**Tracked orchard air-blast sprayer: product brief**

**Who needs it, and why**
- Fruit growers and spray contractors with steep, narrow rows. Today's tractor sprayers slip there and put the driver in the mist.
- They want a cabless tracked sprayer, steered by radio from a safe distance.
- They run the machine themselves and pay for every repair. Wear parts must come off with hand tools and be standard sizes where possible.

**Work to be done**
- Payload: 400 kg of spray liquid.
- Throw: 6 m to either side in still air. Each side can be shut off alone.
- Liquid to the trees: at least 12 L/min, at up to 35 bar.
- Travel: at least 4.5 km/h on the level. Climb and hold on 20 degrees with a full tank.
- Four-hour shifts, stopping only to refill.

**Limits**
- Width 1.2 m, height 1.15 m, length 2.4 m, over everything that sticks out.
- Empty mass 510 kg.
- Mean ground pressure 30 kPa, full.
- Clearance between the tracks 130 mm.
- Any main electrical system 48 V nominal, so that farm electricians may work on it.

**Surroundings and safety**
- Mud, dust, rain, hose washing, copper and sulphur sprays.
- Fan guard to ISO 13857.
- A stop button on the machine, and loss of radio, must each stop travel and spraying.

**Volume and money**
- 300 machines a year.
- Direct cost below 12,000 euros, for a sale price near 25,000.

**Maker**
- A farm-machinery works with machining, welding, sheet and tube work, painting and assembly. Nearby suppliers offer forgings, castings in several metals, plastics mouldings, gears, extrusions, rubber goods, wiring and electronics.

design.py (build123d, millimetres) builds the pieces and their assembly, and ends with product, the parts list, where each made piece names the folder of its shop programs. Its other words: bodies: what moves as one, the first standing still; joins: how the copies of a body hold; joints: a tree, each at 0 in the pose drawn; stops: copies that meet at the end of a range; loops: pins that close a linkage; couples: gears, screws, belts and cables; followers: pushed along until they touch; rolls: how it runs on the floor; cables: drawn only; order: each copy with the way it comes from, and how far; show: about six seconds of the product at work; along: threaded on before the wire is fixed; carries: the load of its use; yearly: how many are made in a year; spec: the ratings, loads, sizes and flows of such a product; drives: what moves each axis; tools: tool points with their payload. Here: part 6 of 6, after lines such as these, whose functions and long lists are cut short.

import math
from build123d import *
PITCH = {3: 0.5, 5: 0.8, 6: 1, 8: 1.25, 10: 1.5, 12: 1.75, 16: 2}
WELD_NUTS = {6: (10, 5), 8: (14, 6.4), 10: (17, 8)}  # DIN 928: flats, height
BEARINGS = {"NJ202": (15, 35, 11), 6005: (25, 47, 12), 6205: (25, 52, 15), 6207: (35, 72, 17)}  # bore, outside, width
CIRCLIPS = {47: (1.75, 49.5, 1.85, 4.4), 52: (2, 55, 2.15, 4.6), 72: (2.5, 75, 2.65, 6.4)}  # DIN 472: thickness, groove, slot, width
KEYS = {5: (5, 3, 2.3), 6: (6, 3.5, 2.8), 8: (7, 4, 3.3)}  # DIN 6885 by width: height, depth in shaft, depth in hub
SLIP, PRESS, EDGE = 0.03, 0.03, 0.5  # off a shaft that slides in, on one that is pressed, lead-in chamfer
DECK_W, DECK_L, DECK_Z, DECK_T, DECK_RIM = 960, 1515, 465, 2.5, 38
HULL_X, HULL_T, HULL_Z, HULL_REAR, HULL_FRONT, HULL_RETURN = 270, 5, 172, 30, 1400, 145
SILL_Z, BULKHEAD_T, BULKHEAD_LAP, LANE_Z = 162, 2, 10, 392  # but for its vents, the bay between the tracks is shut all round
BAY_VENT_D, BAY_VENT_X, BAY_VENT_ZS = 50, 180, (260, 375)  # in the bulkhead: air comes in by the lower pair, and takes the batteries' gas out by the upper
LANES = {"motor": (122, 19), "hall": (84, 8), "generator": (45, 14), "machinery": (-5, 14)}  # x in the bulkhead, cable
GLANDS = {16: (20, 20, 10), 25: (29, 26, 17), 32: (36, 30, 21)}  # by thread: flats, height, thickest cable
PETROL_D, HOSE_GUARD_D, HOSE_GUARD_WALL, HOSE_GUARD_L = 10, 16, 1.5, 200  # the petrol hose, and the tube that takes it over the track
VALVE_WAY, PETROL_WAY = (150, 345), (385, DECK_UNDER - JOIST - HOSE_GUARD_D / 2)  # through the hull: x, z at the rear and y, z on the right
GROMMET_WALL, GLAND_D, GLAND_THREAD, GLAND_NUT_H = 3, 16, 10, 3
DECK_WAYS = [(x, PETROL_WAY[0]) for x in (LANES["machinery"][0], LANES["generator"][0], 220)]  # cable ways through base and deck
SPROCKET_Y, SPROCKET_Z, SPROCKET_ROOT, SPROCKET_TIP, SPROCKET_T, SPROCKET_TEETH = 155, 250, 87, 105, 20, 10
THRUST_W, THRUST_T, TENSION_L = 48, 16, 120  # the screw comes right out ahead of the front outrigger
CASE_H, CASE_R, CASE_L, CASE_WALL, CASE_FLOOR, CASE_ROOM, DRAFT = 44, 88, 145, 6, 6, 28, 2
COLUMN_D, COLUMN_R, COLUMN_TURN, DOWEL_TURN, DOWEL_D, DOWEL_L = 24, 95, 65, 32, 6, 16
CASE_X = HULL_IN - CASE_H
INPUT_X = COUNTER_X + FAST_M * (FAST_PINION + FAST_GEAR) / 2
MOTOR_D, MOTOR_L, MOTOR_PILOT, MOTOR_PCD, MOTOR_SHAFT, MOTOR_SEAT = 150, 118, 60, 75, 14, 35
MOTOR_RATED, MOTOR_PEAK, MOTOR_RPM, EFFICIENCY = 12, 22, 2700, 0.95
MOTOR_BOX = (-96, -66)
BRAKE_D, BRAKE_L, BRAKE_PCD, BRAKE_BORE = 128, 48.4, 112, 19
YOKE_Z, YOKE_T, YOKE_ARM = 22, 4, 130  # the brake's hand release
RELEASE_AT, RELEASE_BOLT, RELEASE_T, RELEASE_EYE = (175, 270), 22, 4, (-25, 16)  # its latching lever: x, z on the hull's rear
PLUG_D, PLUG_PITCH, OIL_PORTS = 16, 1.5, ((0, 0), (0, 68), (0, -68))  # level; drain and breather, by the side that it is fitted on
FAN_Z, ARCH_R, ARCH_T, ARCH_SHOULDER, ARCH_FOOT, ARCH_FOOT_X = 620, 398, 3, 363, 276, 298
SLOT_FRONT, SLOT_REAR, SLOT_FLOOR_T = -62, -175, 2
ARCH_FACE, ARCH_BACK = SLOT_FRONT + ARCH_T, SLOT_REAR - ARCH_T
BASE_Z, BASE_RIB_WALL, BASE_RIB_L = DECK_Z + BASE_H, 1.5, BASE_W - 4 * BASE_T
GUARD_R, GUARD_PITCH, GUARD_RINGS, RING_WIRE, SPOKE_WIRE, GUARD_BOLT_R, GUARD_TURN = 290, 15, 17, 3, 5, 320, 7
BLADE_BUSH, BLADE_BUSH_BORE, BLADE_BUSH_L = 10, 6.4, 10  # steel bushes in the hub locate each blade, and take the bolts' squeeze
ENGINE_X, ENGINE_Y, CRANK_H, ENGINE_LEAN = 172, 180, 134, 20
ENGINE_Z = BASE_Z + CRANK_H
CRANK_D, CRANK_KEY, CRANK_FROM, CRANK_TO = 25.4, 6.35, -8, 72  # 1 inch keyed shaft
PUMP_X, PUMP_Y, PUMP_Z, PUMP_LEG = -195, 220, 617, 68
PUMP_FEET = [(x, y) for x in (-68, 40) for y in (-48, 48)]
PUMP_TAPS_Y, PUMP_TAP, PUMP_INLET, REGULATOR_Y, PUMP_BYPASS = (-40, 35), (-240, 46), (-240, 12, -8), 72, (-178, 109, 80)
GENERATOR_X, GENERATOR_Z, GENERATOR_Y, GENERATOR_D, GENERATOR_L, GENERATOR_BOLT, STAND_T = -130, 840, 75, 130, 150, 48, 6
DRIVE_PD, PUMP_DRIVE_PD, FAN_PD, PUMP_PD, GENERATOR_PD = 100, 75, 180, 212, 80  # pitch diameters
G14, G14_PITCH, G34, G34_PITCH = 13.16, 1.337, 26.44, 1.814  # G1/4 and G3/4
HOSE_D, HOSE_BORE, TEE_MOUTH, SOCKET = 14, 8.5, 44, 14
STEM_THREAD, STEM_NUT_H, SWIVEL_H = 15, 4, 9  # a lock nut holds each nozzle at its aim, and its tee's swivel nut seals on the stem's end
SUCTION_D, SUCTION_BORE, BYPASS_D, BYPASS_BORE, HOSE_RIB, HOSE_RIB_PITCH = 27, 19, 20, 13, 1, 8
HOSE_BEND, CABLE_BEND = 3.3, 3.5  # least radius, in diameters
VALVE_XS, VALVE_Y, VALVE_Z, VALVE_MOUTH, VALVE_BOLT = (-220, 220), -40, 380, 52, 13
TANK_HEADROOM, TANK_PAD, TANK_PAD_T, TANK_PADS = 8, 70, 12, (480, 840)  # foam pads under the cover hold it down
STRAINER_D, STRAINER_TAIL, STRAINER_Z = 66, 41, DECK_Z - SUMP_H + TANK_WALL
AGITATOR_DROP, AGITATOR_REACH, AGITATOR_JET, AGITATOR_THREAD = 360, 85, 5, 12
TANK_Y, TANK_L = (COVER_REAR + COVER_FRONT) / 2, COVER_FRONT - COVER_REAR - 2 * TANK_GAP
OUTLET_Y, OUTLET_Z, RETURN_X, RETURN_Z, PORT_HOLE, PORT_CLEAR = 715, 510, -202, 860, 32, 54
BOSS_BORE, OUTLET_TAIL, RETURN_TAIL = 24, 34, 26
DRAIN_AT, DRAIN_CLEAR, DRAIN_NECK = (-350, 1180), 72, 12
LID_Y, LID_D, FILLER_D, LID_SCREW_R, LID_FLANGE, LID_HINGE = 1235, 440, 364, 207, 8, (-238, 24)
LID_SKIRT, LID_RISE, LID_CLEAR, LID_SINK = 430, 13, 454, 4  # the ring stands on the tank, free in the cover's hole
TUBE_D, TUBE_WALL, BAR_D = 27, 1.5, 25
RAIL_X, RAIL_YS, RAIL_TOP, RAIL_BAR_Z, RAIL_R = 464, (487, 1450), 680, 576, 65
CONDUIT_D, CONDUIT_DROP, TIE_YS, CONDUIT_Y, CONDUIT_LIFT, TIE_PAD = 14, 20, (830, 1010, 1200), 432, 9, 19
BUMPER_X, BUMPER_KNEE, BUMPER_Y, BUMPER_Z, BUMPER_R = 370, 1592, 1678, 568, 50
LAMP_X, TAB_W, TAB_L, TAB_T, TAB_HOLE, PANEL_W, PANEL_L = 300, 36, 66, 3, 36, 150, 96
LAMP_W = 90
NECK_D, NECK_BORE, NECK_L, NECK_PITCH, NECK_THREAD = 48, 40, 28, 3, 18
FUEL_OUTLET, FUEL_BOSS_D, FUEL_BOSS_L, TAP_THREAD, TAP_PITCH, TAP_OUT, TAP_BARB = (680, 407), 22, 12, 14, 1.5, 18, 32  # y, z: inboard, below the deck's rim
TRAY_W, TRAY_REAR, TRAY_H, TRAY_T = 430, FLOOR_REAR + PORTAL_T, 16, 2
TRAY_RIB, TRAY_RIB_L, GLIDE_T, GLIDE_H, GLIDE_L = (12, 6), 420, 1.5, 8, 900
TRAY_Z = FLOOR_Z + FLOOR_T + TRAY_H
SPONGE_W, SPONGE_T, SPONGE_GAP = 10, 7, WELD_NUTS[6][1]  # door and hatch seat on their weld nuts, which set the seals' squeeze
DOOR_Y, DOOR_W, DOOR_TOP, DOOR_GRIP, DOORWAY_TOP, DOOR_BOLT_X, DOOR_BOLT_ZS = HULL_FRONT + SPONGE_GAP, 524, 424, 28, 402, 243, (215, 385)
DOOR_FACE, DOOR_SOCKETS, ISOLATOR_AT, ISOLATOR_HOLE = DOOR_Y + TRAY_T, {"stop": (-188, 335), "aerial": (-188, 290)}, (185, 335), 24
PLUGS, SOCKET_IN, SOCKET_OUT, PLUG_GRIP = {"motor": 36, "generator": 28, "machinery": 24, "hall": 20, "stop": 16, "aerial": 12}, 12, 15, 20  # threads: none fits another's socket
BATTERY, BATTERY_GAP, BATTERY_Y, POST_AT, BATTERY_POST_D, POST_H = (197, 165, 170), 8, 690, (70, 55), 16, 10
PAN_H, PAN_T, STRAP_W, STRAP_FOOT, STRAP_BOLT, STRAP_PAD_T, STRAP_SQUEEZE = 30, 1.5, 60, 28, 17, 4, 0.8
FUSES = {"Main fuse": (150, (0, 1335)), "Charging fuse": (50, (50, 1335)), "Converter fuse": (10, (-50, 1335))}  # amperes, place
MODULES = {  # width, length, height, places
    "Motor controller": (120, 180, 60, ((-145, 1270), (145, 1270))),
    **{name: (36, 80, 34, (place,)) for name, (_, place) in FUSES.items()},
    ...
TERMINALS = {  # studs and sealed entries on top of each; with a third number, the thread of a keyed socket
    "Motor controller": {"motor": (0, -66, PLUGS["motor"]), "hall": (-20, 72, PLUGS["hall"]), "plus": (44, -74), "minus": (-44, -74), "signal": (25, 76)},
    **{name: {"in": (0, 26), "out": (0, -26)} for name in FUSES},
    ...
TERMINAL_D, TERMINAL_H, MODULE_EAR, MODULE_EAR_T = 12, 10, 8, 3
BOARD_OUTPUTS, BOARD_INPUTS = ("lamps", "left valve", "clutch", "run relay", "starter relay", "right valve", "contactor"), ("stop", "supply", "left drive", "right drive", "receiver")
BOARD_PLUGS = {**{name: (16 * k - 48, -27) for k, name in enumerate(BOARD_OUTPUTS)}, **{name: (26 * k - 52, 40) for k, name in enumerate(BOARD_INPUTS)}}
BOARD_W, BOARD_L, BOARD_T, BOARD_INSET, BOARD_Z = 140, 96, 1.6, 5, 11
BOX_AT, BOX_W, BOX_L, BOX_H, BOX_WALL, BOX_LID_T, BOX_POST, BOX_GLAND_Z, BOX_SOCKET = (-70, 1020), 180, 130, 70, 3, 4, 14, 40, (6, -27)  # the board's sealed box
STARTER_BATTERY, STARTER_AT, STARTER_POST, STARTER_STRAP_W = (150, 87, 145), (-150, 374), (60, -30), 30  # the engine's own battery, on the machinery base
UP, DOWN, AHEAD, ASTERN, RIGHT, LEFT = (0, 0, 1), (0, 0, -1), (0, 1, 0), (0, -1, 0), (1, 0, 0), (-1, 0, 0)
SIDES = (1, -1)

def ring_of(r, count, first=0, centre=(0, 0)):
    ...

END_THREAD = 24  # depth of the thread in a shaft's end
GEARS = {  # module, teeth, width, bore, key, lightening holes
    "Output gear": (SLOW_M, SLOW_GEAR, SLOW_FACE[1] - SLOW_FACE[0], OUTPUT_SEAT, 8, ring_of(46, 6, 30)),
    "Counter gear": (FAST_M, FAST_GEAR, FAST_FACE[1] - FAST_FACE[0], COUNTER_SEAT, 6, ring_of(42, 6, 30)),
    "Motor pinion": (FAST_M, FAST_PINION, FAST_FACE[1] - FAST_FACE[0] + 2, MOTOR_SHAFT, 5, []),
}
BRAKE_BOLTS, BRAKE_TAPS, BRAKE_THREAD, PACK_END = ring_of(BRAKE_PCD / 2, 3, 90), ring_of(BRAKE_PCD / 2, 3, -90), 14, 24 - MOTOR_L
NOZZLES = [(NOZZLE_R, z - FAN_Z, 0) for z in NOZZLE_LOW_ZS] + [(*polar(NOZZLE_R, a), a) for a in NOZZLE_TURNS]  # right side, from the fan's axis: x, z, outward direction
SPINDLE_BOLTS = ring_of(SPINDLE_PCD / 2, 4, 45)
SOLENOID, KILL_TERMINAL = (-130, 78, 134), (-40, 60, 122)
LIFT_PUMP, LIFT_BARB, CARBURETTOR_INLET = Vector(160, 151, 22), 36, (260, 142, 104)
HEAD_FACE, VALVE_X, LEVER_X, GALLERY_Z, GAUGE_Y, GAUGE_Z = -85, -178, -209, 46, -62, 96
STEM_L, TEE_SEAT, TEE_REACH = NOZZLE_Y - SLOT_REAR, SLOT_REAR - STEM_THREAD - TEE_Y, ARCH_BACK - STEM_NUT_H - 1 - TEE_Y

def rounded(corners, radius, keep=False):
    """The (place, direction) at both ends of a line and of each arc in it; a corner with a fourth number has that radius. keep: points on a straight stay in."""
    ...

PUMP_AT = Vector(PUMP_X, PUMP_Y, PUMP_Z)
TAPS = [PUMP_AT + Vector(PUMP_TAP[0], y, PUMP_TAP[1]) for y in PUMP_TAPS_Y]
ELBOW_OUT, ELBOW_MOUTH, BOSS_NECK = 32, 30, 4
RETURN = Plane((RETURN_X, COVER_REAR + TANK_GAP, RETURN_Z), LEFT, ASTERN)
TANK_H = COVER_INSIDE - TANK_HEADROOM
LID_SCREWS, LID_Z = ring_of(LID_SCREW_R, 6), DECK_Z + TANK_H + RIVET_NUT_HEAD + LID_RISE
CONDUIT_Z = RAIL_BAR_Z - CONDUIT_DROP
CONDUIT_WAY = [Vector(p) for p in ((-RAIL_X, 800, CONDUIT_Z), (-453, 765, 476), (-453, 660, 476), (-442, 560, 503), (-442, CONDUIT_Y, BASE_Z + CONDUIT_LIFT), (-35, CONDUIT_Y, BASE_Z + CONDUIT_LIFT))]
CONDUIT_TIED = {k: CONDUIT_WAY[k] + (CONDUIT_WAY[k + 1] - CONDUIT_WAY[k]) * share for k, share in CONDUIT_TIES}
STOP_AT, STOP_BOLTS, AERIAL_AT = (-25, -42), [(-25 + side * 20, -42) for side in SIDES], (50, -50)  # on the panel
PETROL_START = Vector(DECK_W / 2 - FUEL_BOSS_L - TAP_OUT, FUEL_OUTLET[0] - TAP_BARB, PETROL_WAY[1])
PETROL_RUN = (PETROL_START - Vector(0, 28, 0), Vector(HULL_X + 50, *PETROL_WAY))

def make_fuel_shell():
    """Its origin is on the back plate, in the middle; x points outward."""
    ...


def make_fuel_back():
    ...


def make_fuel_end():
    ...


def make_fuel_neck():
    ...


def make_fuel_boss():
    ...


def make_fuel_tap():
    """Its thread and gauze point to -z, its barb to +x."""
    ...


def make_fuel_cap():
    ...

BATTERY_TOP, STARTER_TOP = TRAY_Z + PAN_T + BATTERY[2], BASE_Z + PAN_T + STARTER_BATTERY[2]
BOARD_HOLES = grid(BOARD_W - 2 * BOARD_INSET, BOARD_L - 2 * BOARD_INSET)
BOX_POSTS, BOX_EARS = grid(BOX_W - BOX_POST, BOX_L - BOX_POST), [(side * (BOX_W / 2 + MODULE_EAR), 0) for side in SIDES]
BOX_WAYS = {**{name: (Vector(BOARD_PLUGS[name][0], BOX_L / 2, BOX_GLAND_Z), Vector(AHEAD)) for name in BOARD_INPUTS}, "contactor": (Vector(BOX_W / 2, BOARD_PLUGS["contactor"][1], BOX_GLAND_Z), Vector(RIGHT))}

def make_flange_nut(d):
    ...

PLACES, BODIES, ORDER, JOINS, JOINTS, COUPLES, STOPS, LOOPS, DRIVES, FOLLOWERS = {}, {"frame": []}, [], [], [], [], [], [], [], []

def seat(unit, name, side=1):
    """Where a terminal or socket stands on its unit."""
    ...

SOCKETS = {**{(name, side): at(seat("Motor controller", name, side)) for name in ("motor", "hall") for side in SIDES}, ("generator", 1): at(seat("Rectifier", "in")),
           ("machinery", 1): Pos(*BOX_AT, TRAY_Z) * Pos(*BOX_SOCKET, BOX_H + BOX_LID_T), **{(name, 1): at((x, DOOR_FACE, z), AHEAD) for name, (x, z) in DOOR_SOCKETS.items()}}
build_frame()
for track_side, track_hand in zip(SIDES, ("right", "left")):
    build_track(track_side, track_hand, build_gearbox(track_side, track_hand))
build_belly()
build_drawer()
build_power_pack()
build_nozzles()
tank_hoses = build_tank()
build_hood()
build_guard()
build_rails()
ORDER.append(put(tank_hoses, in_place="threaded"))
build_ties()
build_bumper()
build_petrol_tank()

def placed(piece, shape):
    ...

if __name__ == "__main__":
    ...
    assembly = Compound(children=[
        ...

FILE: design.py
        *placed("Nut M8", make_flange_nut(8)),  # Nut M8
        *placed("Fuel back", make_fuel_back()),  # Fuel back
        *placed("Fuel shell", make_fuel_shell()),  # Fuel shell
        *placed("Fuel end", make_fuel_end()),  # Fuel end
        *placed("Fuel neck", make_fuel_neck()),  # Fuel neck
        *placed("Fuel boss", make_fuel_boss()),  # Fuel boss
        *placed("Fuel tap", make_fuel_tap()),  # Fuel tap
        *placed("Fuel cap", make_fuel_cap()),  # Fuel cap
    ])


# ================================================================ Product

DARK, BLUE, WHITE, BLACK, ZINC, BRIGHT = "#2c2f3e paint", "#1b72ba paint", "#f2f3f7 paint", "#17181c paint", "zinc steel", "bright steel"
S235, S355, DC01 = "mild steel S235", "structural steel S355", "steel DC01"


def thread(male, d, start, end, pitch=None):
    return {"male": male, "d": d, "pitch": pitch or PITCH[d], "from": list(start), "to": list(end)}


def tapped(d, spots, z0, z1):
    return [thread(False, d, (x, y, z0), (x, y, z1)) for x, y in spots]


def made(material, finish, *names, **more):
    return {name: {"folder": name.lower().replace(" ", "_"), "material": material, "finish": finish, **more} for name in names}


def bought(what, material, finish, grams, **more):
    return {"bought": what, "material": material, "finish": finish, "grams": grams, **more}


def socket_threads(unit):
    height = MODULES[unit][2]
    return [thread(True, *size, (x, y, height + 3), (x, y, height + SOCKET_OUT), 1.5) for x, y, *size in TERMINALS[unit].values() if size]


def standard(name):
    """The entry of a fastener, key, circlip or bearing ring, from its name."""
    kind, _, size = name.rpartition(" ")
    if kind.endswith(" ring"):
        number = int(size) if size.isdigit() else size
        grams = {"NJ202": 48, 6005: 80, 6205: 128, 6207: 288}[number] * (0.3 if kind == "Inner ring" else 0.7)
        what = f"ball bearing {size}-2RS" if size.isdigit() else f"cylindrical roller bearing {size}, C0 10 kN"
        return bought("{}, {} x {} x {}".format(what, *BEARINGS[number]), "bearing steel 100Cr6", BRIGHT, round(grams))
    numbers = [float(v) if "." in v else int(v) for v in size.lstrip("M").split("x")]
    d, length = numbers[0], numbers[-1]
    if kind == "Bolt":
        return bought(f"hex flange bolt M{d} x {length}, class 8.8, zinc plated, with thread-locking patch, DIN 6921", "steel", ZINC, round(0.0062 * d * d * (length + 2.9 * d), 1), threads=[thread(True, d, (0, 0, 0), (0, 0, -length))])
    if kind == "Nut":
        return bought(f"serrated flange nut M{d}, class 8, zinc plated, DIN 6923", "steel", ZINC, round(0.0145 * d ** 3, 1), threads=tapped(d, [(0, 0)], 0, d))
    if kind == "Weld nut":
        return bought(f"square weld nut M{d}, DIN 928", "steel", BRIGHT, round(0.0135 * d ** 3, 1), threads=tapped(d, [(0, 0)], 0, WELD_NUTS[d][1]))
    if kind == "Key":
        return bought(f"parallel key DIN6885 A {d} x {KEYS[d][0]} x {length}, steel C45", "steel C45", BRIGHT, round(0.0073 * d * KEYS[d][0] * length, 1))
    if kind == "Circlip":
        return bought(f"bore circlip DIN 472 {d} x {CIRCLIPS[d][0]}, groove {CIRCLIPS[d][1]} x {CIRCLIPS[d][2]}", "spring steel", "blackened spring steel", round(d * d / 320, 1))
    if kind == "Lock nut":
        return bought(f"panel lock nut M{d} x 1.5", "brass", "nickel", round(d / 5), threads=[thread(False, d, (0, 0, 0), (0, 0, GLAND_NUT_H), 1.5)])
    if kind == "Gland":
        return bought(f"cable gland M{d} x 1.5, IP68, cable {GLANDS[d][2] // 2} to {GLANDS[d][2]}", "brass", "nickel", round(d * d / 13), threads=[thread(True, d, (0, 0, 0), (0, 0, -GLAND_THREAD), 1.5)])
    return {"bought": {"Cap screw": "ISO4762 ", "Pan screw": "ISO7045 ", "Tapping screw": "TAPPING "}[kind] + size}


ENGINE = "petrol engine 420 cc, 9 kW maximum, 7.1 kW continuous, governed at 3600 rpm, shaft 25.4, with electric start 12 V, charging coil 3 A, automatic choke, kill terminal and pulse lift pump"
PUMP = "three-plunger spray pump 23 L/min, 35 bar, with pulley, air chamber, gauge, regulator and ball valves"
MOTOR = f"brushless traction motor 48 V 2 kW, {MOTOR_RATED} N m to 1600 rpm, {MOTOR_RPM} rpm with field weakening, with Hall sensors, shaft seal and iron brake face"
BRAKE = "spring-applied brake 16 N m, 24 V, bore 19, 128 x 48.4, sealed to IP65, with stainless friction plate and hand release"
RELEASE, COCK = "latching hand lever for a Bowden cable", "angle stop cock G3/4 for 19 hose, with ferrule"
CLUTCH = f"electromagnetic clutch pulley 12 V 42 W, 2 A grooves, pitch diameter {FAN_PD}, bore 20"
GENERATOR = "permanent-magnet generator 56 V 2 kW, with pulley"
NOZZLE = "brass swivel nozzle with two ceramic tips 0.8 mm and their strainers, G1/4"  # twelve pass 13 to 18 L/min at 35 bar; the rest of the pump's 23 works the agitator
LID = "hinged tank lid 440 with quarter-turn lock, seal, breather and filter basket"
LAMP, STOP, ISOLATOR = "LED work lamp 12 V 18 W", "emergency stop button in its box, 40 mm head, two NC contacts 6 A, IP66", "battery isolator switch 48 V 200 A, IP67"
PLUG_RATINGS = {"motor": "3 poles 150 A", "generator": "3 poles 60 A", "machinery": "12 poles 10 A", "hall": "8 poles 5 A", "stop": "4 poles 5 A", "aerial": "coaxial 50 ohm"}
HOSE = "rubber NBR"
SPRAY_HOSE = dict(material=HOSE, finish="#f07a3c rubber", tube=HOSE_D)

PIECES = {
    **made(S235, DARK, "Deck", "Deck joist", "Bumper brace", "Hull floor", "Hull rib", "Hull peg", "Door frame", "Bulkhead", "Sump trough", "Belly plate", "Hose guard", "Cover cleat", "Tank chock", "Foot backing", "Ear backing",
           "Pivot tube", "Carrier lug", "Slotted lug", "Outrigger", "Outrigger pad", "Guide stand", "Guide tube", "Fork shank", "Fork bridge", "Fork cheek", "Rocker plate", "Keyed rocker plate",
           "Drawer", "Drawer rib", "Door", "Hatch", "Battery pan", "Battery strap", "Fuel back", "Fuel shell", "Fuel end"),
    **made(S235, DARK, "Fuel boss", threads=[thread(False, TAP_THREAD, (0, 0, 0), (0, 0, FUEL_BOSS_L), TAP_PITCH)]),
    **made(S355, DARK, "Right hull side", "Left hull side", "Right track beam", "Left track beam"),
    **made(S235, DARK, "Thrust plate", threads=tapped(16, [(0, 0)], 0, THRUST_T)),
    **made(S235, DARK, "Fuel neck", threads=[thread(True, NECK_D, (0, 0, NECK_L), (0, 0, NECK_L - NECK_THREAD), NECK_PITCH)]),
    **made(S235, BLUE, "Front arch", "Rear arch", "Slot floor", "Slot stay", "Duct", "Duct foot", "Duct rim", "Base", "Base rib", "Base ear", "Base gusset", "Base knee", "Generator stand", "Stand brace",
           "Spindle spider", "Spider lug", "Starter pan", "Hood peg", "Hood stay"),
    **made(DC01, BLUE, "Tank cover", "Cover rear", "Cover front"),
    **made(DC01, WHITE, "Hood", "Hood rear", "Hood front"),
    **made(S235, WHITE, "Rail", "Rail bar", "Tube foot", "Bumper", "Bumper bar", "Lamp tab", "Stop panel", "Guard arm", "Guard disc", *[f"Guard ring {k + 1}" for k in range(GUARD_RINGS)]),
    **made(S235, BLACK, "Pump riser", "Belt shield", "Belt guard", "Starter strap"),
    **made(S235, ZINC, "Bearing spacer", "Beam spacer", "Rocker spacer", "Carrier spacer", "Sprocket washer", "Shaft washer", "Fan sleeve", "Blade clamp", "Stud bar", "Riser bar"),
    **made("steel C45", ZINC, "Beam axle", "Rocker axle", "Carrier axle", "Fork axle", "Pivot pin", "Fan shaft", "Engine pulley"),
    **made("cast iron", BLUE, "Road wheel", "Spindle housing"),
    "End wheel": {"folder": "road_wheel", "material": "cast iron", "finish": BLACK},
    **made("cast iron", BLACK, "Roller", "Gear case", "Gear cover", "Output housing"),
    **made("wear steel 450 HB", BLACK, "Sprocket"),
    **made(S355, BLACK, "Sprocket hub"),
    **made("alloy steel 42CrMo4", BRIGHT, "Output shaft"),
    **made("case-hardening steel 16MnCr5", BRIGHT, "Countershaft", *GEARS),
    **made("aluminium A356", "aluminium", "Fan hub"),
    **made("PA6-GF30", "#e4e8e6 plastic", "Fan blade"),
    **made("HDPE", "#ecebe2 plastic", "Tank"),
    **made("FR4", "green", "Control board"),
    **made(S235, DARK, "Drawer keeper"),
    **{name: standard(name) for name in PLACES if name.split()[0] in ("Bolt", "Nut", "Weld", "Lock", "Gland", "Key", "Circlip", "Inner", "Outer", "Cap", "Pan", "Tapping")},
    "Axle nut": {"bought": "ISO4035 M16"}, "Dome nut": {"bought": "DIN1587 M16"}, "Pivot nut": {"bought": "ISO7040 M12"}, "Pivot washer": {"bought": "ISO7089 M12"}, "Tension screw": {"bought": f"ISO4017 M16x{TENSION_L}"},
    "Dowel": {"bought": f"ISO2338 {DOWEL_D}x{DOWEL_L}"}, "Axle washer": {"bought": "ISO7089 M16"},
    "Blade bush": bought(f"compression limiter for M6, steel, {BLADE_BUSH_BORE} x {BLADE_BUSH} x {BLADE_BUSH_L}", "steel", ZINC, 3.6),
    "Track": bought("rubber track 180 x 60 x 53 links, with steel cores and cords", "rubber", "black rubber", 21000, flexible=True),
    "Pivot bush": bought("flanged sintered bush 16 x 22 x 16, flange 28 x 3", "sintered bronze", "bronze", 23),
    "Shaft seal": bought("rotary shaft seal 35 x 52 x 7, type A, nbr", "rubber", "black rubber", 17),
    **{name: bought(what, "steel", ZINC, grams, threads=[thread(True, PLUG_D, (0, 0, 0), (0, 0, -12), PLUG_PITCH)])
       for name, what, grams in (("Oil plug", "screw plug DIN910 M16x1.5, steel, hexagon head 17", 37), ("Breather plug", "gearbox breather plug M16 x 1.5", 42))},
    "Sealing ring": bought("flat sealing ring DIN 7603 16 x 20 x 1.5, copper, for M16", "copper", "copper", 1.4),
    "Motor stator": bought(MOTOR, "aluminium", BLACK, 6000, threads=tapped(6, ring_of(MOTOR_PCD / 2, 4, 45), 0, -14) + tapped(6, BRAKE_TAPS, -MOTOR_L, BRAKE_THREAD - MOTOR_L)),
    "Motor rotor": bought(MOTOR, "steel", BRIGHT, 2400),
    "Brake body": bought(BRAKE, "steel", ZINC, 2340), "Brake disc": bought(BRAKE, "steel", "black plastic", 255), "Brake yoke": bought(BRAKE, "steel", ZINC, 200),
    "Release bracket": bought(RELEASE, "aluminium", BLACK, 70), "Release lever": bought(RELEASE, "aluminium", "red paint", 55),
    "Engine block": bought(ENGINE, "aluminium", "#4a4d52 paint", 20000),
    "Engine crank": bought(ENGINE, "steel", BRIGHT, 5000, threads=tapped(8, [(0, 0)], CRANK_FROM, CRANK_FROM + END_THREAD)),
    "Engine valve cover": bought(ENGINE, "steel", "chrome", 250), "Engine silencer": bought(ENGINE, "steel", BLACK, 2600), "Engine cowl": bought(ENGINE, "PP", "black plastic", 2600),
    "Engine carburettor": bought(ENGINE, "aluminium", "aluminium", 450), "Engine lift pump": bought(ENGINE, "aluminium", BLACK, 90), "Engine dipstick": bought(ENGINE, "PA6", "#e07a28 plastic", 20),
    "Engine drain plug": bought(ENGINE, "steel", ZINC, 9), "Engine plug cap": bought(ENGINE, "bakelite", "black plastic", 25),
    "Generator stator": bought(GENERATOR, "aluminium", BLACK, 4200, threads=tapped(8, [(0, side * (GENERATOR_BOLT - 6)) for side in SIDES], 0, 18)), "Generator rotor": bought(GENERATOR, "steel", BRIGHT, 2300),
    "Clutch coil": bought(CLUTCH, "steel", BLACK, 900, threads=tapped(8, SPINDLE_BOLTS, -ARCH_T, -ARCH_T - 16)), "Clutch pulley": bought(CLUTCH, "steel", BLACK, 3600),
    "Fan belt": bought("cogged V-belt AX30, 13 x 8, inside length 762", "rubber", "black rubber", 82, flexible=True),
    "Generator belt": bought("cogged V-belt AX39, 13 x 8, inside length 990", "rubber", "black rubber", 107, flexible=True),
    "Pump belt": bought("cogged V-belt AX46, 13 x 8, inside length 1168", "rubber", "black rubber", 126, flexible=True),
    "Pump head": bought(PUMP, "brass", "brass", 4200, threads=[thread(False, 18, (VALVE_X, 0, 76), (VALVE_X, 0, 63), 1.5), thread(False, 10, (VALVE_X, GAUGE_Y, GAUGE_Z - 28), (VALVE_X, GAUGE_Y, GAUGE_Z - 40), 1),
                                                               thread(False, G34, PUMP_INLET, Vector(PUMP_INLET) + Vector(16, 0, 0), G34_PITCH), thread(True, 32, (VALVE_X, -70, GALLERY_Z), (VALVE_X, -82, GALLERY_Z), 1.5)]),
    "Pump cap": bought(PUMP, "stainless steel 304", "chrome", 120, threads=[thread(False, 32, (0, 0, 0), (0, 0, 12), 1.5)]),
    "Tap ferrule": bought(PUMP, "aluminium", "aluminium", 4), "Bypass ferrule": bought(PUMP, "aluminium", "aluminium", 6),
    "Pump crankcase": bought(PUMP, "aluminium", "#0f7a70 paint", 2400, threads=tapped(8, PUMP_FEET, -PUMP_LEG, 18 - PUMP_LEG)),
    "Pump crank": bought(PUMP, "steel", BLACK, 2600), "Pump rod": bought(PUMP, "aluminium", "aluminium", 35),
    "Pump plunger": bought(PUMP, "stainless steel 420", "stainless steel", 300), "Pump packing": bought(PUMP, "rubber NBR", "black rubber", 10), "Pump check valve": bought(PUMP, "stainless steel 304", "stainless steel", 7),
    "Pump air chamber": bought(PUMP, "stainless steel 304", "chrome", 450, threads=[thread(True, 18, (0, 0, 0), (0, 0, -10), 1.5)]),
    "Pump gauge": bought(PUMP, "stainless steel 304", "stainless steel", 110, threads=[thread(True, 10, (0, 28, 0), (0, 36, 0), 1)]), "Pump dial": bought(PUMP, "aluminium", "white paint", 5),
    "Pump knob": bought(PUMP, "PA6", "red plastic", 25), "Pump lever": bought(PUMP, "PA6", "red plastic", 5),
    "Nozzle stem": bought(NOZZLE, "brass", "brass", 60, threads=[thread(True, G14, (0, 0, 0), (0, 0, -STEM_THREAD), G14_PITCH)]), "Nozzle head": bought(NOZZLE, "brass", "brass", 140),
    "Nozzle nut": bought("pipe lock nut G1/4, DIN 431", "brass", "brass", 6, threads=[thread(False, G14, (0, 0, 0), (0, 0, STEM_NUT_H), G14_PITCH)]),
    **{name: bought(f"hose tee for 8.5 hose, with swivel nut G1/4 and two crimp ferrules{more}", "brass", "nickel", 70, threads=[thread(False, G14, (0, 0, TEE_REACH), (0, 0, TEE_SEAT), G14_PITCH)])
       for name, more in (("Nozzle tee", ""), ("End tee", ", one end blind"))},  # pipe threads are sealed with PTFE tape, which is not drawn
    "Spray valve": bought("solenoid valve 12 V 12 W, 40 bar, for 8.5 hose", "brass", "brass", 480,
                          threads=[thread(False, 5, (side * VALVE_BOLT, ARCH_FACE - VALVE_Y, 0), (side * VALVE_BOLT, ARCH_FACE - VALVE_Y + 10, 0)) for side in SIDES]),
    **{f"{name} hose": {"bought": f"braided spray hose 8.5 x 14, 50 bar, {length} long", "grams": round(0.13 * length), **SPRAY_HOSE}
       for name, length in (("Side", 65), ("Knee", 66), ("Arch", 98), ("Left feed", 615), ("Right feed", 955), ("Left riser", 500), ("Right riser", 360))},
    "Suction hose": bought("ribbed suction hose 19 x 27, 535 long", HOSE, "#d2321e rubber", 200, tube=SUCTION_D),
    "Pick up hose": bought("suction hose 19 x 27, 850 long", HOSE, "black rubber", 290, tube=SUCTION_D),
    "Bypass hose": bought("braided hose 13 x 20, 10 bar, 320 long", HOSE, "#d2321e rubber", 80, tube=BYPASS_D),
    **{name: bought(what, "brass", "nickel", grams, threads=[thread(True, G34, (0, 0, 0), (0, 0, -14), G34_PITCH)])
       for name, what, grams in (("Suction elbow", "hose elbow G3/4 for 19 hose, with ferrule", 150), ("Bypass elbow", "hose elbow G3/4 for 13 hose, with ferrule", 150), ("Stop cock", COCK, 210))},
    "Cock handle": bought(COCK, "PA6", "black plastic", 8),
    **{name: bought(what, "HDPE", "black plastic", grams, threads=[thread(False, G34, (0, 0, neck), (0, 0, neck - 16), G34_PITCH), *inner])
       for name, what, grams, neck, *inner in (("Outlet boss", "spin-weld tank outlet G3/4 with a socket for 19 hose", 16, BOSS_NECK), ("Drain boss", "spin-weld flush drain G3/4", 12, DRAIN_NECK),
                                               ("Return boss", "spin-weld tank fitting G3/4, M24 x 1.5 inside", 14, BOSS_NECK,
                                                thread(False, BOSS_BORE, (0, 0, -RETURN_TAIL), (0, 0, AGITATOR_THREAD + 2 - RETURN_TAIL), 1.5)))},
    "Foot strainer": bought("weighted foot strainer, 50 mesh, for 19 hose", "stainless steel 304", "stainless steel", 320),
    "Agitator": bought(f"venturi jet agitator, jet {AGITATOR_JET}, on its drop pipe with swivel nut M24 x 1.5", "PP", "black plastic", 150, threads=[thread(True, BOSS_BORE, (0, 0, 0), (0, -AGITATOR_THREAD, 0), 1.5)]),
    "Tank pad": bought(f"self-adhesive foam pad {TANK_PAD} x {TANK_PAD} x {TANK_PAD_T}, closed-cell EPDM", "foam", "black rubber", 8),
    "Drain plug": bought("drain plug G3/4 with its captive seal", "PP", "black plastic", 15, threads=[thread(True, G34, (0, 0, 0), (0, 0, -14), G34_PITCH)]),
    "Rivet nut": bought("closed-end rivet nut M6, flat head, sheet 3-5.5, stainless", "stainless steel 304", "stainless steel", 6, set=True, threads=tapped(6, [(0, 0)], -7, -17.5)),
    "Lid gasket": bought("flat gasket 434 x 364 x 2, EPDM, for the tank lid", "rubber EPDM", "black rubber", 105),
    **{f"{name} tie": bought(f"cable tie 4.8 x {length}, nylon, 220 N", "PA6", "white plastic", 1.2, flexible=True) for name, length in (("Cable", 200), ("Hose", 160), ("Suction", 180), ("Conduit", 120))},
    "Mounted tie": bought(f"cable tie 4.8 x 120 on a self-adhesive mount {TIE_PAD} x {TIE_PAD}, nylon", "PA6", "white plastic", 1.4, flexible=True),
    **{f"{name} pad": bought(f"self-adhesive rubber strip {width} x {STRAP_PAD_T}", "rubber EPDM", "black rubber", grams) for name, width, grams in (("Battery", STRAP_W, 90), ("Starter", STARTER_STRAP_W, 19))},
    **{f"{name} seal": bought(f"self-adhesive foam seal {SPONGE_W} x {SPONGE_T}, closed-cell EPDM, {length} long", "foam", "black rubber", length // 100) for name, length in (("Door", 1370), ("Hatch", 850))},
    "Glide strip": bought(f"nylon edge channel for {TRAY_T} sheet, {GLIDE_L} long", "PA6", "white plastic", 28),
    "Lid ring": bought(LID, "PP", "#24252c plastic", 650), "Lid": bought(LID, "PP", "#24252c plastic", 650), "Lid arm": bought(LID, "PP", "#d8261c plastic", 280), "Filler basket": bought(LID, "PP", "#24252c plastic", 480),
    "Drop handle": bought("weld-on chest drop handle 100", S235, BLUE, 130),
    "Fuel cap": bought("vented fuel cap M48 x 3 with its seal", "PA6", "black plastic", 45, threads=[thread(False, NECK_D, (0, 0, -14), (0, 0, 0), NECK_PITCH)]),
    "Fuel tap": bought("fuel tap M14 x 1.5 with gauze filter, and a barb and clip for 5 x 10 hose", "zinc", ZINC, 80, threads=[thread(True, TAP_THREAD, (0, 0, 0), (0, 0, -10), TAP_PITCH)]),
    "Work lamp": bought(LAMP, "aluminium", BLACK, 380, threads=[thread(True, 8, (0, 0, 0), (0, 0, -16))]), "Lamp lens": bought(LAMP, "PC", "clear", 20),
    "Stop station": bought(STOP, "PC", "yellow plastic", 110, threads=tapped(5, [(side * 20, 0) for side in SIDES], 0, 10)), "Stop button": bought(STOP, "PA6", "red plastic", 20),
    "Aerial": bought("whip aerial 2.4 GHz with M8 stud", "brass", "black rubber", 35, threads=[thread(True, 8, (0, 0, 0), (0, 0, -16))]),
    "Battery": bought("sealed lead battery 12 V 45 Ah", "ABS", "black plastic", 13000), "Starter battery": bought("sealed lead starter battery 12 V 12 Ah, 200 A cranking", "ABS", "black plastic", 4400),

    **{name: bought(f"brushless motor controller 48 V, 60 A, peak set to 90 A, with 24 V brake output and keyed sockets{keys}, IP66", "aluminium", "aluminium", 1300, threads=socket_threads("Motor controller"))
       for name, keys in (("Motor controller", ""), ("Left motor controller", ", keys turned 90 degrees"))},
    **{name: bought(f"bolt-down fuse 80 V {amperes} A in its covered holder", "PA6", "black plastic", 110) for name, (amperes, _) in FUSES.items()},
    **{f"{hand}{name} plug".capitalize(): bought(f"keyed circular cable plug M{d} with cord grip, {PLUG_RATINGS[name]}{keys}, IP68", "PA6", "black plastic", round(d * d / 11), threads=[thread(False, d, (0, 0, 5), (0, 0, SOCKET_OUT), 1.5)])
       for name, d in PLUGS.items() for hand, keys in (("", ""), ("left ", ", key turned 90 degrees"))[:1 + (name in ("motor", "hall"))]},
    **{f"Socket M{PLUGS[name]}": bought(f"keyed circular panel socket M{PLUGS[name]}, {PLUG_RATINGS[name]}, IP68", "PA6", "black plastic", PLUGS[name],
                                        threads=[thread(True, PLUGS[name], (0, 0, a), (0, 0, b), 1.5) for a, b in ((0, -SOCKET_IN), (3, SOCKET_OUT))]) for name in ("machinery", *DOOR_SOCKETS)},
    "Contactor": bought("sealed DC contactor 48 V 200 A, coil 12 V 6 W", "PA6", "black plastic", 430),
    "Precharge resistor": bought("resistor 470 ohm 25 W in an aluminium case", "aluminium", "aluminium", 40),
    "Shunt": bought("current shunt 200 A 50 mV on its base", "PA6", "black plastic", 150),
    "Converter": bought("DC converter 48 V to 12 V 15 A, fused, IP67", "aluminium", "aluminium", 290),
    "Rectifier": bought("three-phase rectifier and charge regulator 56 V 40 A, with shunt input, output limited to 35 A, battery current set to 13 A, IP66", "aluminium", "aluminium", 520, threads=socket_threads("Rectifier")),
    "Receiver": bought("radio receiver 2.4 GHz, 5 V, serial output, with fail-safe, IP67", "ABS", "black plastic", 20),
    "Relay box": bought("relay and fuse box, IP67, with run relay 12 V 30 A (NC contact), starter relay 12 V 30 A and starter fuse 100 A", "PA6", "black plastic", 380),
    "Isolator": bought(ISOLATOR, "PA6", "red plastic", 170, threads=[thread(True, ISOLATOR_HOLE, (0, 0, 0), (0, 0, 16), 1.5)]),
    "Control box": bought(f"flanged enclosure {BOX_W} x {BOX_L} x {BOX_H}, IP67, with brass inserts, drilled by its maker", "PC", "grey plastic", 270,
                          threads=tapped(3, BOARD_HOLES, BOARD_Z, BOX_WALL) + tapped(5, BOX_POSTS, BOX_H, BOX_H - 12)),
    "Control box lid": bought(f"enclosure lid {BOX_W} x {BOX_L} with its gasket, IP67", "PC", "grey plastic", 110),
    "Box screw M5x12": bought("pan head screw M5 x 12, stainless A2, with nylon patch DIN 267-28", "stainless steel 304", "stainless steel", 3.6,
                              threads=[thread(True, 5, (0, 0, 0), (0, 0, -12))]),  # ISO 7045; driven dry, for the polycarbonate's sake
    f"Vent M{BAY_VENT_D}": bought(f"enclosure vent M{BAY_VENT_D} x 1.5 with splash cap and stainless gauze, 9 cm2 free, IP44", "PA6", "black plastic", 34,
                                  threads=[thread(True, BAY_VENT_D, (0, 0, 0), (0, 0, -GLAND_THREAD), 1.5)]),
    "Hood bush": bought("flanged rubber bush 10 x 15.8 x 7.2, flange 24 x 3", "rubber", "black rubber", 2),
    "Deck grommet": bought("rubber grommet 40 x 34 x 2.5", "rubber", "black rubber", 8), "Base grommet": bought("rubber grommet 40 x 34 x 3", "rubber", "black rubber", 8),
}

LEAD, RED_LEAD = "black rubber", "red rubber"


def cable(d, finish, *corners):
    return {"d": d, "finish": finish, "through": [["frame", [round(v, 1) for v in p], [round(v, 3) for v in way]] for p, way in rounded(corners, CABLE_BEND * d, keep=True)]}


def terminal(unit, name, side=1):
    return seat(unit, name, side) + Vector(0, 0, TERMINAL_H)


def plug(name, side=1, beyond=0):
    """The back of the plug in that socket."""
    return (SOCKETS[name, side] * Pos(0, 0, PLUG_GRIP + PLUGS[name] + beyond)).position


def pins(name, beyond=0):
    """The back of a panel socket."""
    return (SOCKETS[name, 1] * Pos(0, 0, -SOCKET_IN - beyond)).position


def header(name):
    return Vector(*BOX_AT, TRAY_Z + BOARD_Z + BOARD_T) + Vector(BOARD_PLUGS[name])


def post(side, row, end, toward=None):
    """Of the battery on that side, in the rear (-1) or front (1) row: its top, or its flank where a lug leaves it."""
    top = Vector(side * ((BATTERY[0] + BATTERY_GAP) / 2 + POST_AT[0]), BATTERY_Y + row * (BATTERY[1] + BATTERY_GAP) / 2 + end * POST_AT[1], BATTERY_TOP + POST_H)
    return top + Vector(toward) * BATTERY_POST_D / 2 - Vector(0, 0, POST_H / 2 - EDGE) if toward else top


def over(point, z):
    return point.X, point.Y, z


def jumper(d, finish, start, end, z, *by):
    """From one upright terminal to another, at that height."""
    return cable(d, finish, start, over(start, z), *[(x, y, z) for x, y in by], over(end, z), end)


def from_box(name, reach):
    """From a header of the board, out through its gland."""
    mouth, way = BOX_WAYS[name]
    return header(name), over(header(name), TRAY_Z + BOX_GLAND_Z), Vector(*BOX_AT, TRAY_Z) + mouth + way * reach


def boxed(d, name, end, z, *by, reach=42):
    """From the board to an upright terminal, at that height."""
    start = from_box(name, reach)
    return cable(d, LEAD, *start, over(start[-1], z), *[(x, y, z) for x, y in by], over(end, z), end)


def lane(name, side, joins_at, *beyond):
    """From its plug up to the bay's roof, aft over the batteries and through its gland in the bulkhead."""
    (x, d), start = LANES[name], plug(name, side)
    return cable(d, LEAD, start, over(start, LANE_Z), (side * x, joins_at, LANE_Z), (side * x, tuple(beyond[0])[1], LANE_Z), *beyond)


def deck_way(number, z, dx=0, dy=0):
    return DECK_WAYS[number][0] + dx, DECK_WAYS[number][1] + dy, z


def to_relays(name, z):
    return over(terminal("Relay box", name), z), terminal("Relay box", name)


MOTOR_Y = SPROCKET_Y + INPUT_X


def side_cables(side, hand):
    entry = lambda x: Vector(side * x, MOTOR_Y + MOTOR_BOX[0] + 12, SPROCKET_Z + 22)
    coil, (way_x, way_z), beside = Vector(VALVE_XS[side > 0] - side * 15, VALVE_Y, VALVE_WAY[1]), VALVE_WAY, (3 * side - 7, -8 - 3 * side)
    return [lane("motor", side, 1000, entry(LANES["motor"][0])), lane("hall", side, 1280, entry(LANES["hall"][0])),
            jumper(5, LEAD, Vector(side * 52, MOTOR_Y, SPROCKET_Z + BRAKE_D / 2), entry(100), 345),
            cable(5, LEAD, coil, (side * way_x, VALVE_Y, way_z), (side * way_x, 70, way_z), (side * 20, 200, way_z + 15), deck_way(0, way_z + 15, *beside), deck_way(0, 585, *beside), *to_relays(f"{hand} valve", 585))]


ISOLATOR_STUDS = [Vector(ISOLATOR_AT[0] - side * 14, DOOR_Y - 52, ISOLATOR_AT[1]) for side in SIDES]
ENGINE_AT = Vector(ENGINE_X, ENGINE_Y, ENGINE_Z)
SOLENOID_AT, LIFT_AT, JET_AT = ENGINE_AT + Vector(SOLENOID), ENGINE_AT + LIFT_PUMP, ENGINE_AT + Vector(CARBURETTOR_INLET)
STARTER_POSTS = [Vector(STARTER_AT[0] + side * STARTER_POST[0], STARTER_AT[1] + STARTER_POST[1], STARTER_TOP + POST_H) for side in SIDES]
YOKE_END = Vector(CASE_X - CASE_H - MOTOR_L - YOKE_Z, MOTOR_Y - YOKE_ARM, SPROCKET_Z)
RELEASE_END = Vector(RELEASE_AT[0] + RELEASE_EYE[0], HULL_REAR - RELEASE_EYE[1], RELEASE_AT[1])
LAMP_Y, LAMP_Z, LAMP_SIDE = BUMPER_Y + TAB_HOLE, BUMPER_Z + TUBE_D / 2 + TAB_T + 30, LAMP_X - LAMP_W / 2
PANEL_AT = Vector(0, BUMPER_Y, BUMPER_Z + TUBE_D / 2)
LEAD_RISE = (-250, DECK_L - 25)  # from here on the door's leads lie under the deck, clear of the track with its idler run right out


def to_starter(dx, dz, reach):
    end = SOLENOID_AT + Vector(dx, 0, dz)
    return end + Vector(0, reach, 0), end


def along_bumper(name, inboard, z):
    """From a plug in the door, up inboard of the track, under the deck and up behind the bumper's left leg."""
    x = inboard - BUMPER_X
    return plug(name), plug(name, beyond=25), (*LEAD_RISE, z), (x, LEAD_RISE[1], z), (x, BUMPER_KNEE - 43, z), (x, BUMPER_Y - inboard - 5, BUMPER_Z - 2), (x + 60, BUMPER_Y - inboard, BUMPER_Z), (-140, BUMPER_Y - inboard, BUMPER_Z)


# Supply rails
#   48 V, 150 A: four 12 V 45 Ah batteries in series > main fuse 150 A > isolator > contactor > both motor controllers > shunt (25 and 16 mm2). 470 ohm across the contactor precharges the controllers.
#   The generator gives up to 35 A, the rectifier's set limit, through a 50 A fuse (6 mm2), on the batteries' side of main fuse and isolator. By the shunt, the rectifier holds the batteries' share to 13 A (0.3 C).
#   12 V, 15 A: isolator > fuse 10 A > converter > control board (2.5 mm2). With the isolator off it is dead, and the engine stops.
#   5 V, 0.1 A: regulator on the control board > processor and receiver.
#   12 V, 100 A, the engine's own: starter battery > fuse in the relay box > solenoid > starter (10 mm2). The engine's coil charges it.
# Drivers and inputs
#   Track motors, 48 V, 48 A rated, 90 A peak: each from its controller, by a 150 A plug and 3 x 16 mm2, a cable of 19.
#   Hall sensors, and track brakes, 24 V 1.25 A, on when dead: at the same controller, by one eight-core cable of 8 to the motor's terminal box.
#   Fan clutch 3.5 A, spray valves 1 A each, lamps 3 A, run relay 0.2 A, starter relay 0.2 A: one MOSFET and one fuse each on the board, by a twelve-core cable of 14 to the relay box. Contactor coil 0.5 A likewise.
#   The run relay's NC contact earths the magneto whenever its coil is dead, by the box's earth lead (2.5 mm2) to the engine's earth stud. The starter relay feeds the solenoid's coil.
#   Stop button: one contact holds the board's 16 A relay, which feeds all seven outputs, so it drops contactor, brakes, clutch, valves and engine at once. The processor reads the other and the rail,
#   and shuts every output if they disagree. The receiver's fail-safe stops travel and spray.
# Fuses and plugs are reached through the hatch. Unplugged, the drawer slides out onto a trolley, and the six leads stay in the hull. Their ties to its middle rib, and those on the bumper, are not drawn
CABLES = [
    *side_cables(1, "right"), *side_cables(-1, "left"),
    *[cable(10, RED_LEAD, post(side, 1, -1, ASTERN), post(side, -1, 1, AHEAD)) for side in SIDES], cable(10, RED_LEAD, post(1, -1, -1, LEFT), *[(x, post(1, -1, -1).Y, BATTERY_TOP + 11) for x in (70, -70)], post(-1, -1, -1, RIGHT)),
    cable(10, RED_LEAD, post(1, 1, 1, AHEAD), post(1, 1, 1, AHEAD) + Vector(0, 45, 0), (15, 950, 355), (-15, 1290, 355), over(terminal("Main fuse", "in"), 310), terminal("Main fuse", "in")),
    *[cable(10, RED_LEAD, stud, (stud.X, y, stud.Z), over(end, stud.Z), end) for stud, y, end in zip(ISOLATOR_STUDS, (1309, 1265), (terminal("Main fuse", "out"), terminal("Contactor", "in")))],
    jumper(8, RED_LEAD, terminal("Contactor", "out"), terminal("Motor controller", "plus"), 306, (145, 1150)), jumper(8, RED_LEAD, terminal("Contactor", "out"), terminal("Motor controller", "plus", -1), 306),
    cable(10, LEAD, post(-1, 1, 1, AHEAD), post(-1, 1, 1, AHEAD) + Vector(0, 45, 0), over(terminal("Shunt", "battery"), 340), terminal("Shunt", "battery")),
    jumper(8, LEAD, terminal("Shunt", "load"), terminal("Motor controller", "minus", -1), 296), jumper(8, LEAD, terminal("Shunt", "load"), terminal("Motor controller", "minus"), 338),
    *[jumper(3, RED_LEAD, terminal("Contactor", end), terminal("Precharge resistor", end), 288, *by) for end, *by in (("in", (20, 1265)), ("out",))],
    jumper(4, RED_LEAD, terminal("Contactor", "in"), terminal("Converter fuse", "in"), 296, (-25, 1290)), jumper(4, RED_LEAD, terminal("Converter fuse", "out"), terminal("Converter", "plus"), 326, (-30, 1170)),
    jumper(4, LEAD, terminal("Shunt", "load"), terminal("Converter", "minus"), 284, (0, 1032)),
    jumper(6, RED_LEAD, terminal("Main fuse", "in"), terminal("Charging fuse", "in"), 262), jumper(6, RED_LEAD, terminal("Charging fuse", "out"), terminal("Rectifier", "plus"), 266, (74, 1265)),
    jumper(6, LEAD, terminal("Rectifier", "minus"), terminal("Motor controller", "minus"), 290), jumper(4, LEAD, terminal("Shunt", "sense"), terminal("Rectifier", "sense"), 292, (-70, 955)),
    boxed(6, "supply", terminal("Converter", "out"), 302), boxed(5, "contactor", terminal("Contactor", "coil"), 316, (10, 1180)), boxed(5, "receiver", terminal("Receiver", "signal"), 276, (100, 1095)),
    boxed(5, "left drive", terminal("Motor controller", "signal", -1), 286, (-70, 1260)), boxed(5, "right drive", terminal("Motor controller", "signal"), 284, (70, 1180), (90, 1250)),
    cable(6, LEAD, *from_box("stop", 44), (-122, 1145, 322), (-105, 1250, 322), pins("stop", 80), pins("stop")),
    cable(3, LEAD, terminal("Receiver", "aerial"), over(terminal("Receiver", "aerial"), 368), (-100, 1165, 368), (-100, 1260, 368), pins("aerial", 110), pins("aerial")),
    *[cable(4, LEAD, header(name), header(name) + Vector(0, 0, 22), pins("machinery", 12) + Vector(4 * k - 10, 0, 0), pins("machinery") + Vector(4 * k - 10, 0, 0)) for k, name in enumerate(BOARD_OUTPUTS[:-1])],
    lane("machinery", 1, 800, deck_way(0, 620), *to_relays("machinery", 620)),
    lane("generator", 1, 940, deck_way(1, GENERATOR_Z - 40), (GENERATOR_X, 320, GENERATOR_Z), (GENERATOR_X, GENERATOR_Y + GENERATOR_L, GENERATOR_Z)),
    cable(5, LEAD, (-40, ARCH_FACE + 14, FAN_Z - 43), (-44, ARCH_FACE + 14, BASE_Z + 7), (-51, 80, BASE_Z + 7), (-51, 95, 580), *to_relays("clutch", 580)),
    jumper(7, RED_LEAD, STARTER_POSTS[0], terminal("Relay box", "battery"), 684),
    cable(7, RED_LEAD, *to_relays("starter", 660)[::-1], (3, 310, 680), *to_starter(0, 7, 52)), cable(7, LEAD, STARTER_POSTS[1], over(STARTER_POSTS[1], 705), *to_starter(38, -12, 80)),
    cable(4, LEAD, *to_relays("solenoid", 700)[::-1], (15, 285, 710), *to_starter(0, -7, 27)), jumper(4, LEAD, terminal("Relay box", "magneto"), ENGINE_AT + Vector(KILL_TERMINAL), 795),
    cable(4, LEAD, *to_relays("earth", 730)[::-1], (-11, 298, 730), *to_starter(38, -12, 40)),
    cable(6, LEAD, *along_bumper("stop", 17, 412), PANEL_AT + Vector(-95, STOP_AT[1], 25), PANEL_AT + Vector(STOP_AT[0] - 34, STOP_AT[1], 25)),
    cable(3, LEAD, *along_bumper("aerial", 27, 402), PANEL_AT + Vector(*AERIAL_AT, -40), PANEL_AT + Vector(*AERIAL_AT, TAB_T - 16)),
    cable(CONDUIT_D, LEAD, (-LAMP_SIDE, LAMP_Y - 6, LAMP_Z), (-180, LAMP_Y - 6, LAMP_Z), (-200, 1590, 590), (-442, 1520, CONDUIT_Z), (-442, 1420, CONDUIT_Z), (-RAIL_X, 1340, CONDUIT_Z),
          *[p for k, corner in enumerate(CONDUIT_WAY) for p in ([corner, CONDUIT_TIED[k]] if k in CONDUIT_TIED else [corner])], (-35, 350, BASE_Z + 30), (-49, 300, 612), *to_relays("lamps", 612)),
    cable(6, LEAD, *[(side * x, y, z) for side in SIDES for x, y, z in ((LAMP_SIDE, LAMP_Y + 8, LAMP_Z), (LAMP_SIDE - 28, LAMP_Y + 8, LAMP_Z), (LAMP_SIDE - 58, BUMPER_Y + 18, BUMPER_Z))[::side]]),
    cable(PETROL_D, LEAD, PETROL_START, *PETROL_RUN, deck_way(2, PETROL_WAY[1]), deck_way(2, 522), over(LIFT_AT, 522), LIFT_AT - Vector(0, 0, LIFT_BARB)),
    cable(PETROL_D, LEAD, LIFT_AT + Vector(LIFT_BARB, 0, 0), (JET_AT.X, LIFT_AT.Y, LIFT_AT.Z, 31), (JET_AT.X, JET_AT.Y + 62, JET_AT.Z, 31), JET_AT),
    cable(2, "bright steel", *[(side * (YOKE_END.X - YOKE_T), YOKE_END.Y, YOKE_END.Z) for side in SIDES]),
    cable(5, LEAD, YOKE_END + Vector(YOKE_T, 0, 0), (95, YOKE_END.Y, YOKE_END.Z, 50), (95, RELEASE_END.Y, RELEASE_END.Z, 50), RELEASE_END),
    cable(3, "white plastic", (0, TANK_Y, STRAINER_Z + STRAINER_TAIL + SUCTION_D / 2 + 2), (0, LID_Y - FILLER_D / 2 + 4, LID_Z - LID_RISE - 12)),
]

FLOWS = [{"of": "water", "bar": 0.5, "in": [0, TANK_Y, STRAINER_Z + STRAINER_TAIL - 14], "out": list(PUMP_AT + Vector(PUMP_INLET) + Vector(SOCKET + 6, 0, 0)), "bore": 12},
         {"of": "water", "bar": 2.5, "in": list(PUMP_AT + Vector(PUMP_BYPASS) - Vector(0, SOCKET + 6, 0)), "out": [RETURN_X, RETURN.origin.Y + RETURN_TAIL + AGITATOR_REACH, RETURN_Z - AGITATOR_DROP], "bore": 8},
         *[{"of": "water", "bar": 35, "in": list(tap + Vector(SOCKET + 6, 0, 0)), "out": [side * NOZZLES[-1][0], SLOT_REAR + 10, FAN_Z + NOZZLES[-1][1]], "bore": 4} for side, tap in zip(SIDES, TAPS)]]

product = {
    "name": "Tracked orchard air-blast sprayer",
    "yearly": 300,
    "pieces": PIECES,
    "bodies": BODIES,
    "joins": JOINS,
    "joints": JOINTS,
    "stops": STOPS,
    "loops": LOOPS,
    "couples": COUPLES,
    "followers": FOLLOWERS,
    "drives": DRIVES,
    "rolls": {"along": list(AHEAD), "wheels": []},  # it runs on its two tracks, and no wheel touches the floor
    "tools": [{"on": "Tank-1", "at": [0, TANK_Y, DECK_Z + TANK_H / 2], "payload_kg": 400}],  # the payload is the liquid, taken at the tank's middle
    "carries": [{"on": ["Tank-1"], "newtons": 3900}],
    "cables": CABLES,
    "order": ORDER,
    "show": [{"move": {"roll": 600, "right sprocket": 360, "left sprocket": 360, "fan": 720}, "seconds": 2.5, "steady": True},
             {"move": {"roll": 1200, "right sprocket": 720, "left sprocket": 720, "fan": 2160, **{joint["name"]: 20 for joint in JOINTS if "nozzle" in joint["name"]}}, "seconds": 2.5, "steady": True},
             {"move": {"lid": 90}, "seconds": 1}],
    "spec": {"grams": 510000, "volts": 48, "flows": FLOWS,
             "loads": [{"joint": drive["joint"], "newton_metres": drive["peak"]} for drive in DRIVES] + [{"in": "Tank-1", "bar": 0.055}]},  # the tank is vented, and bears only its head of water
}
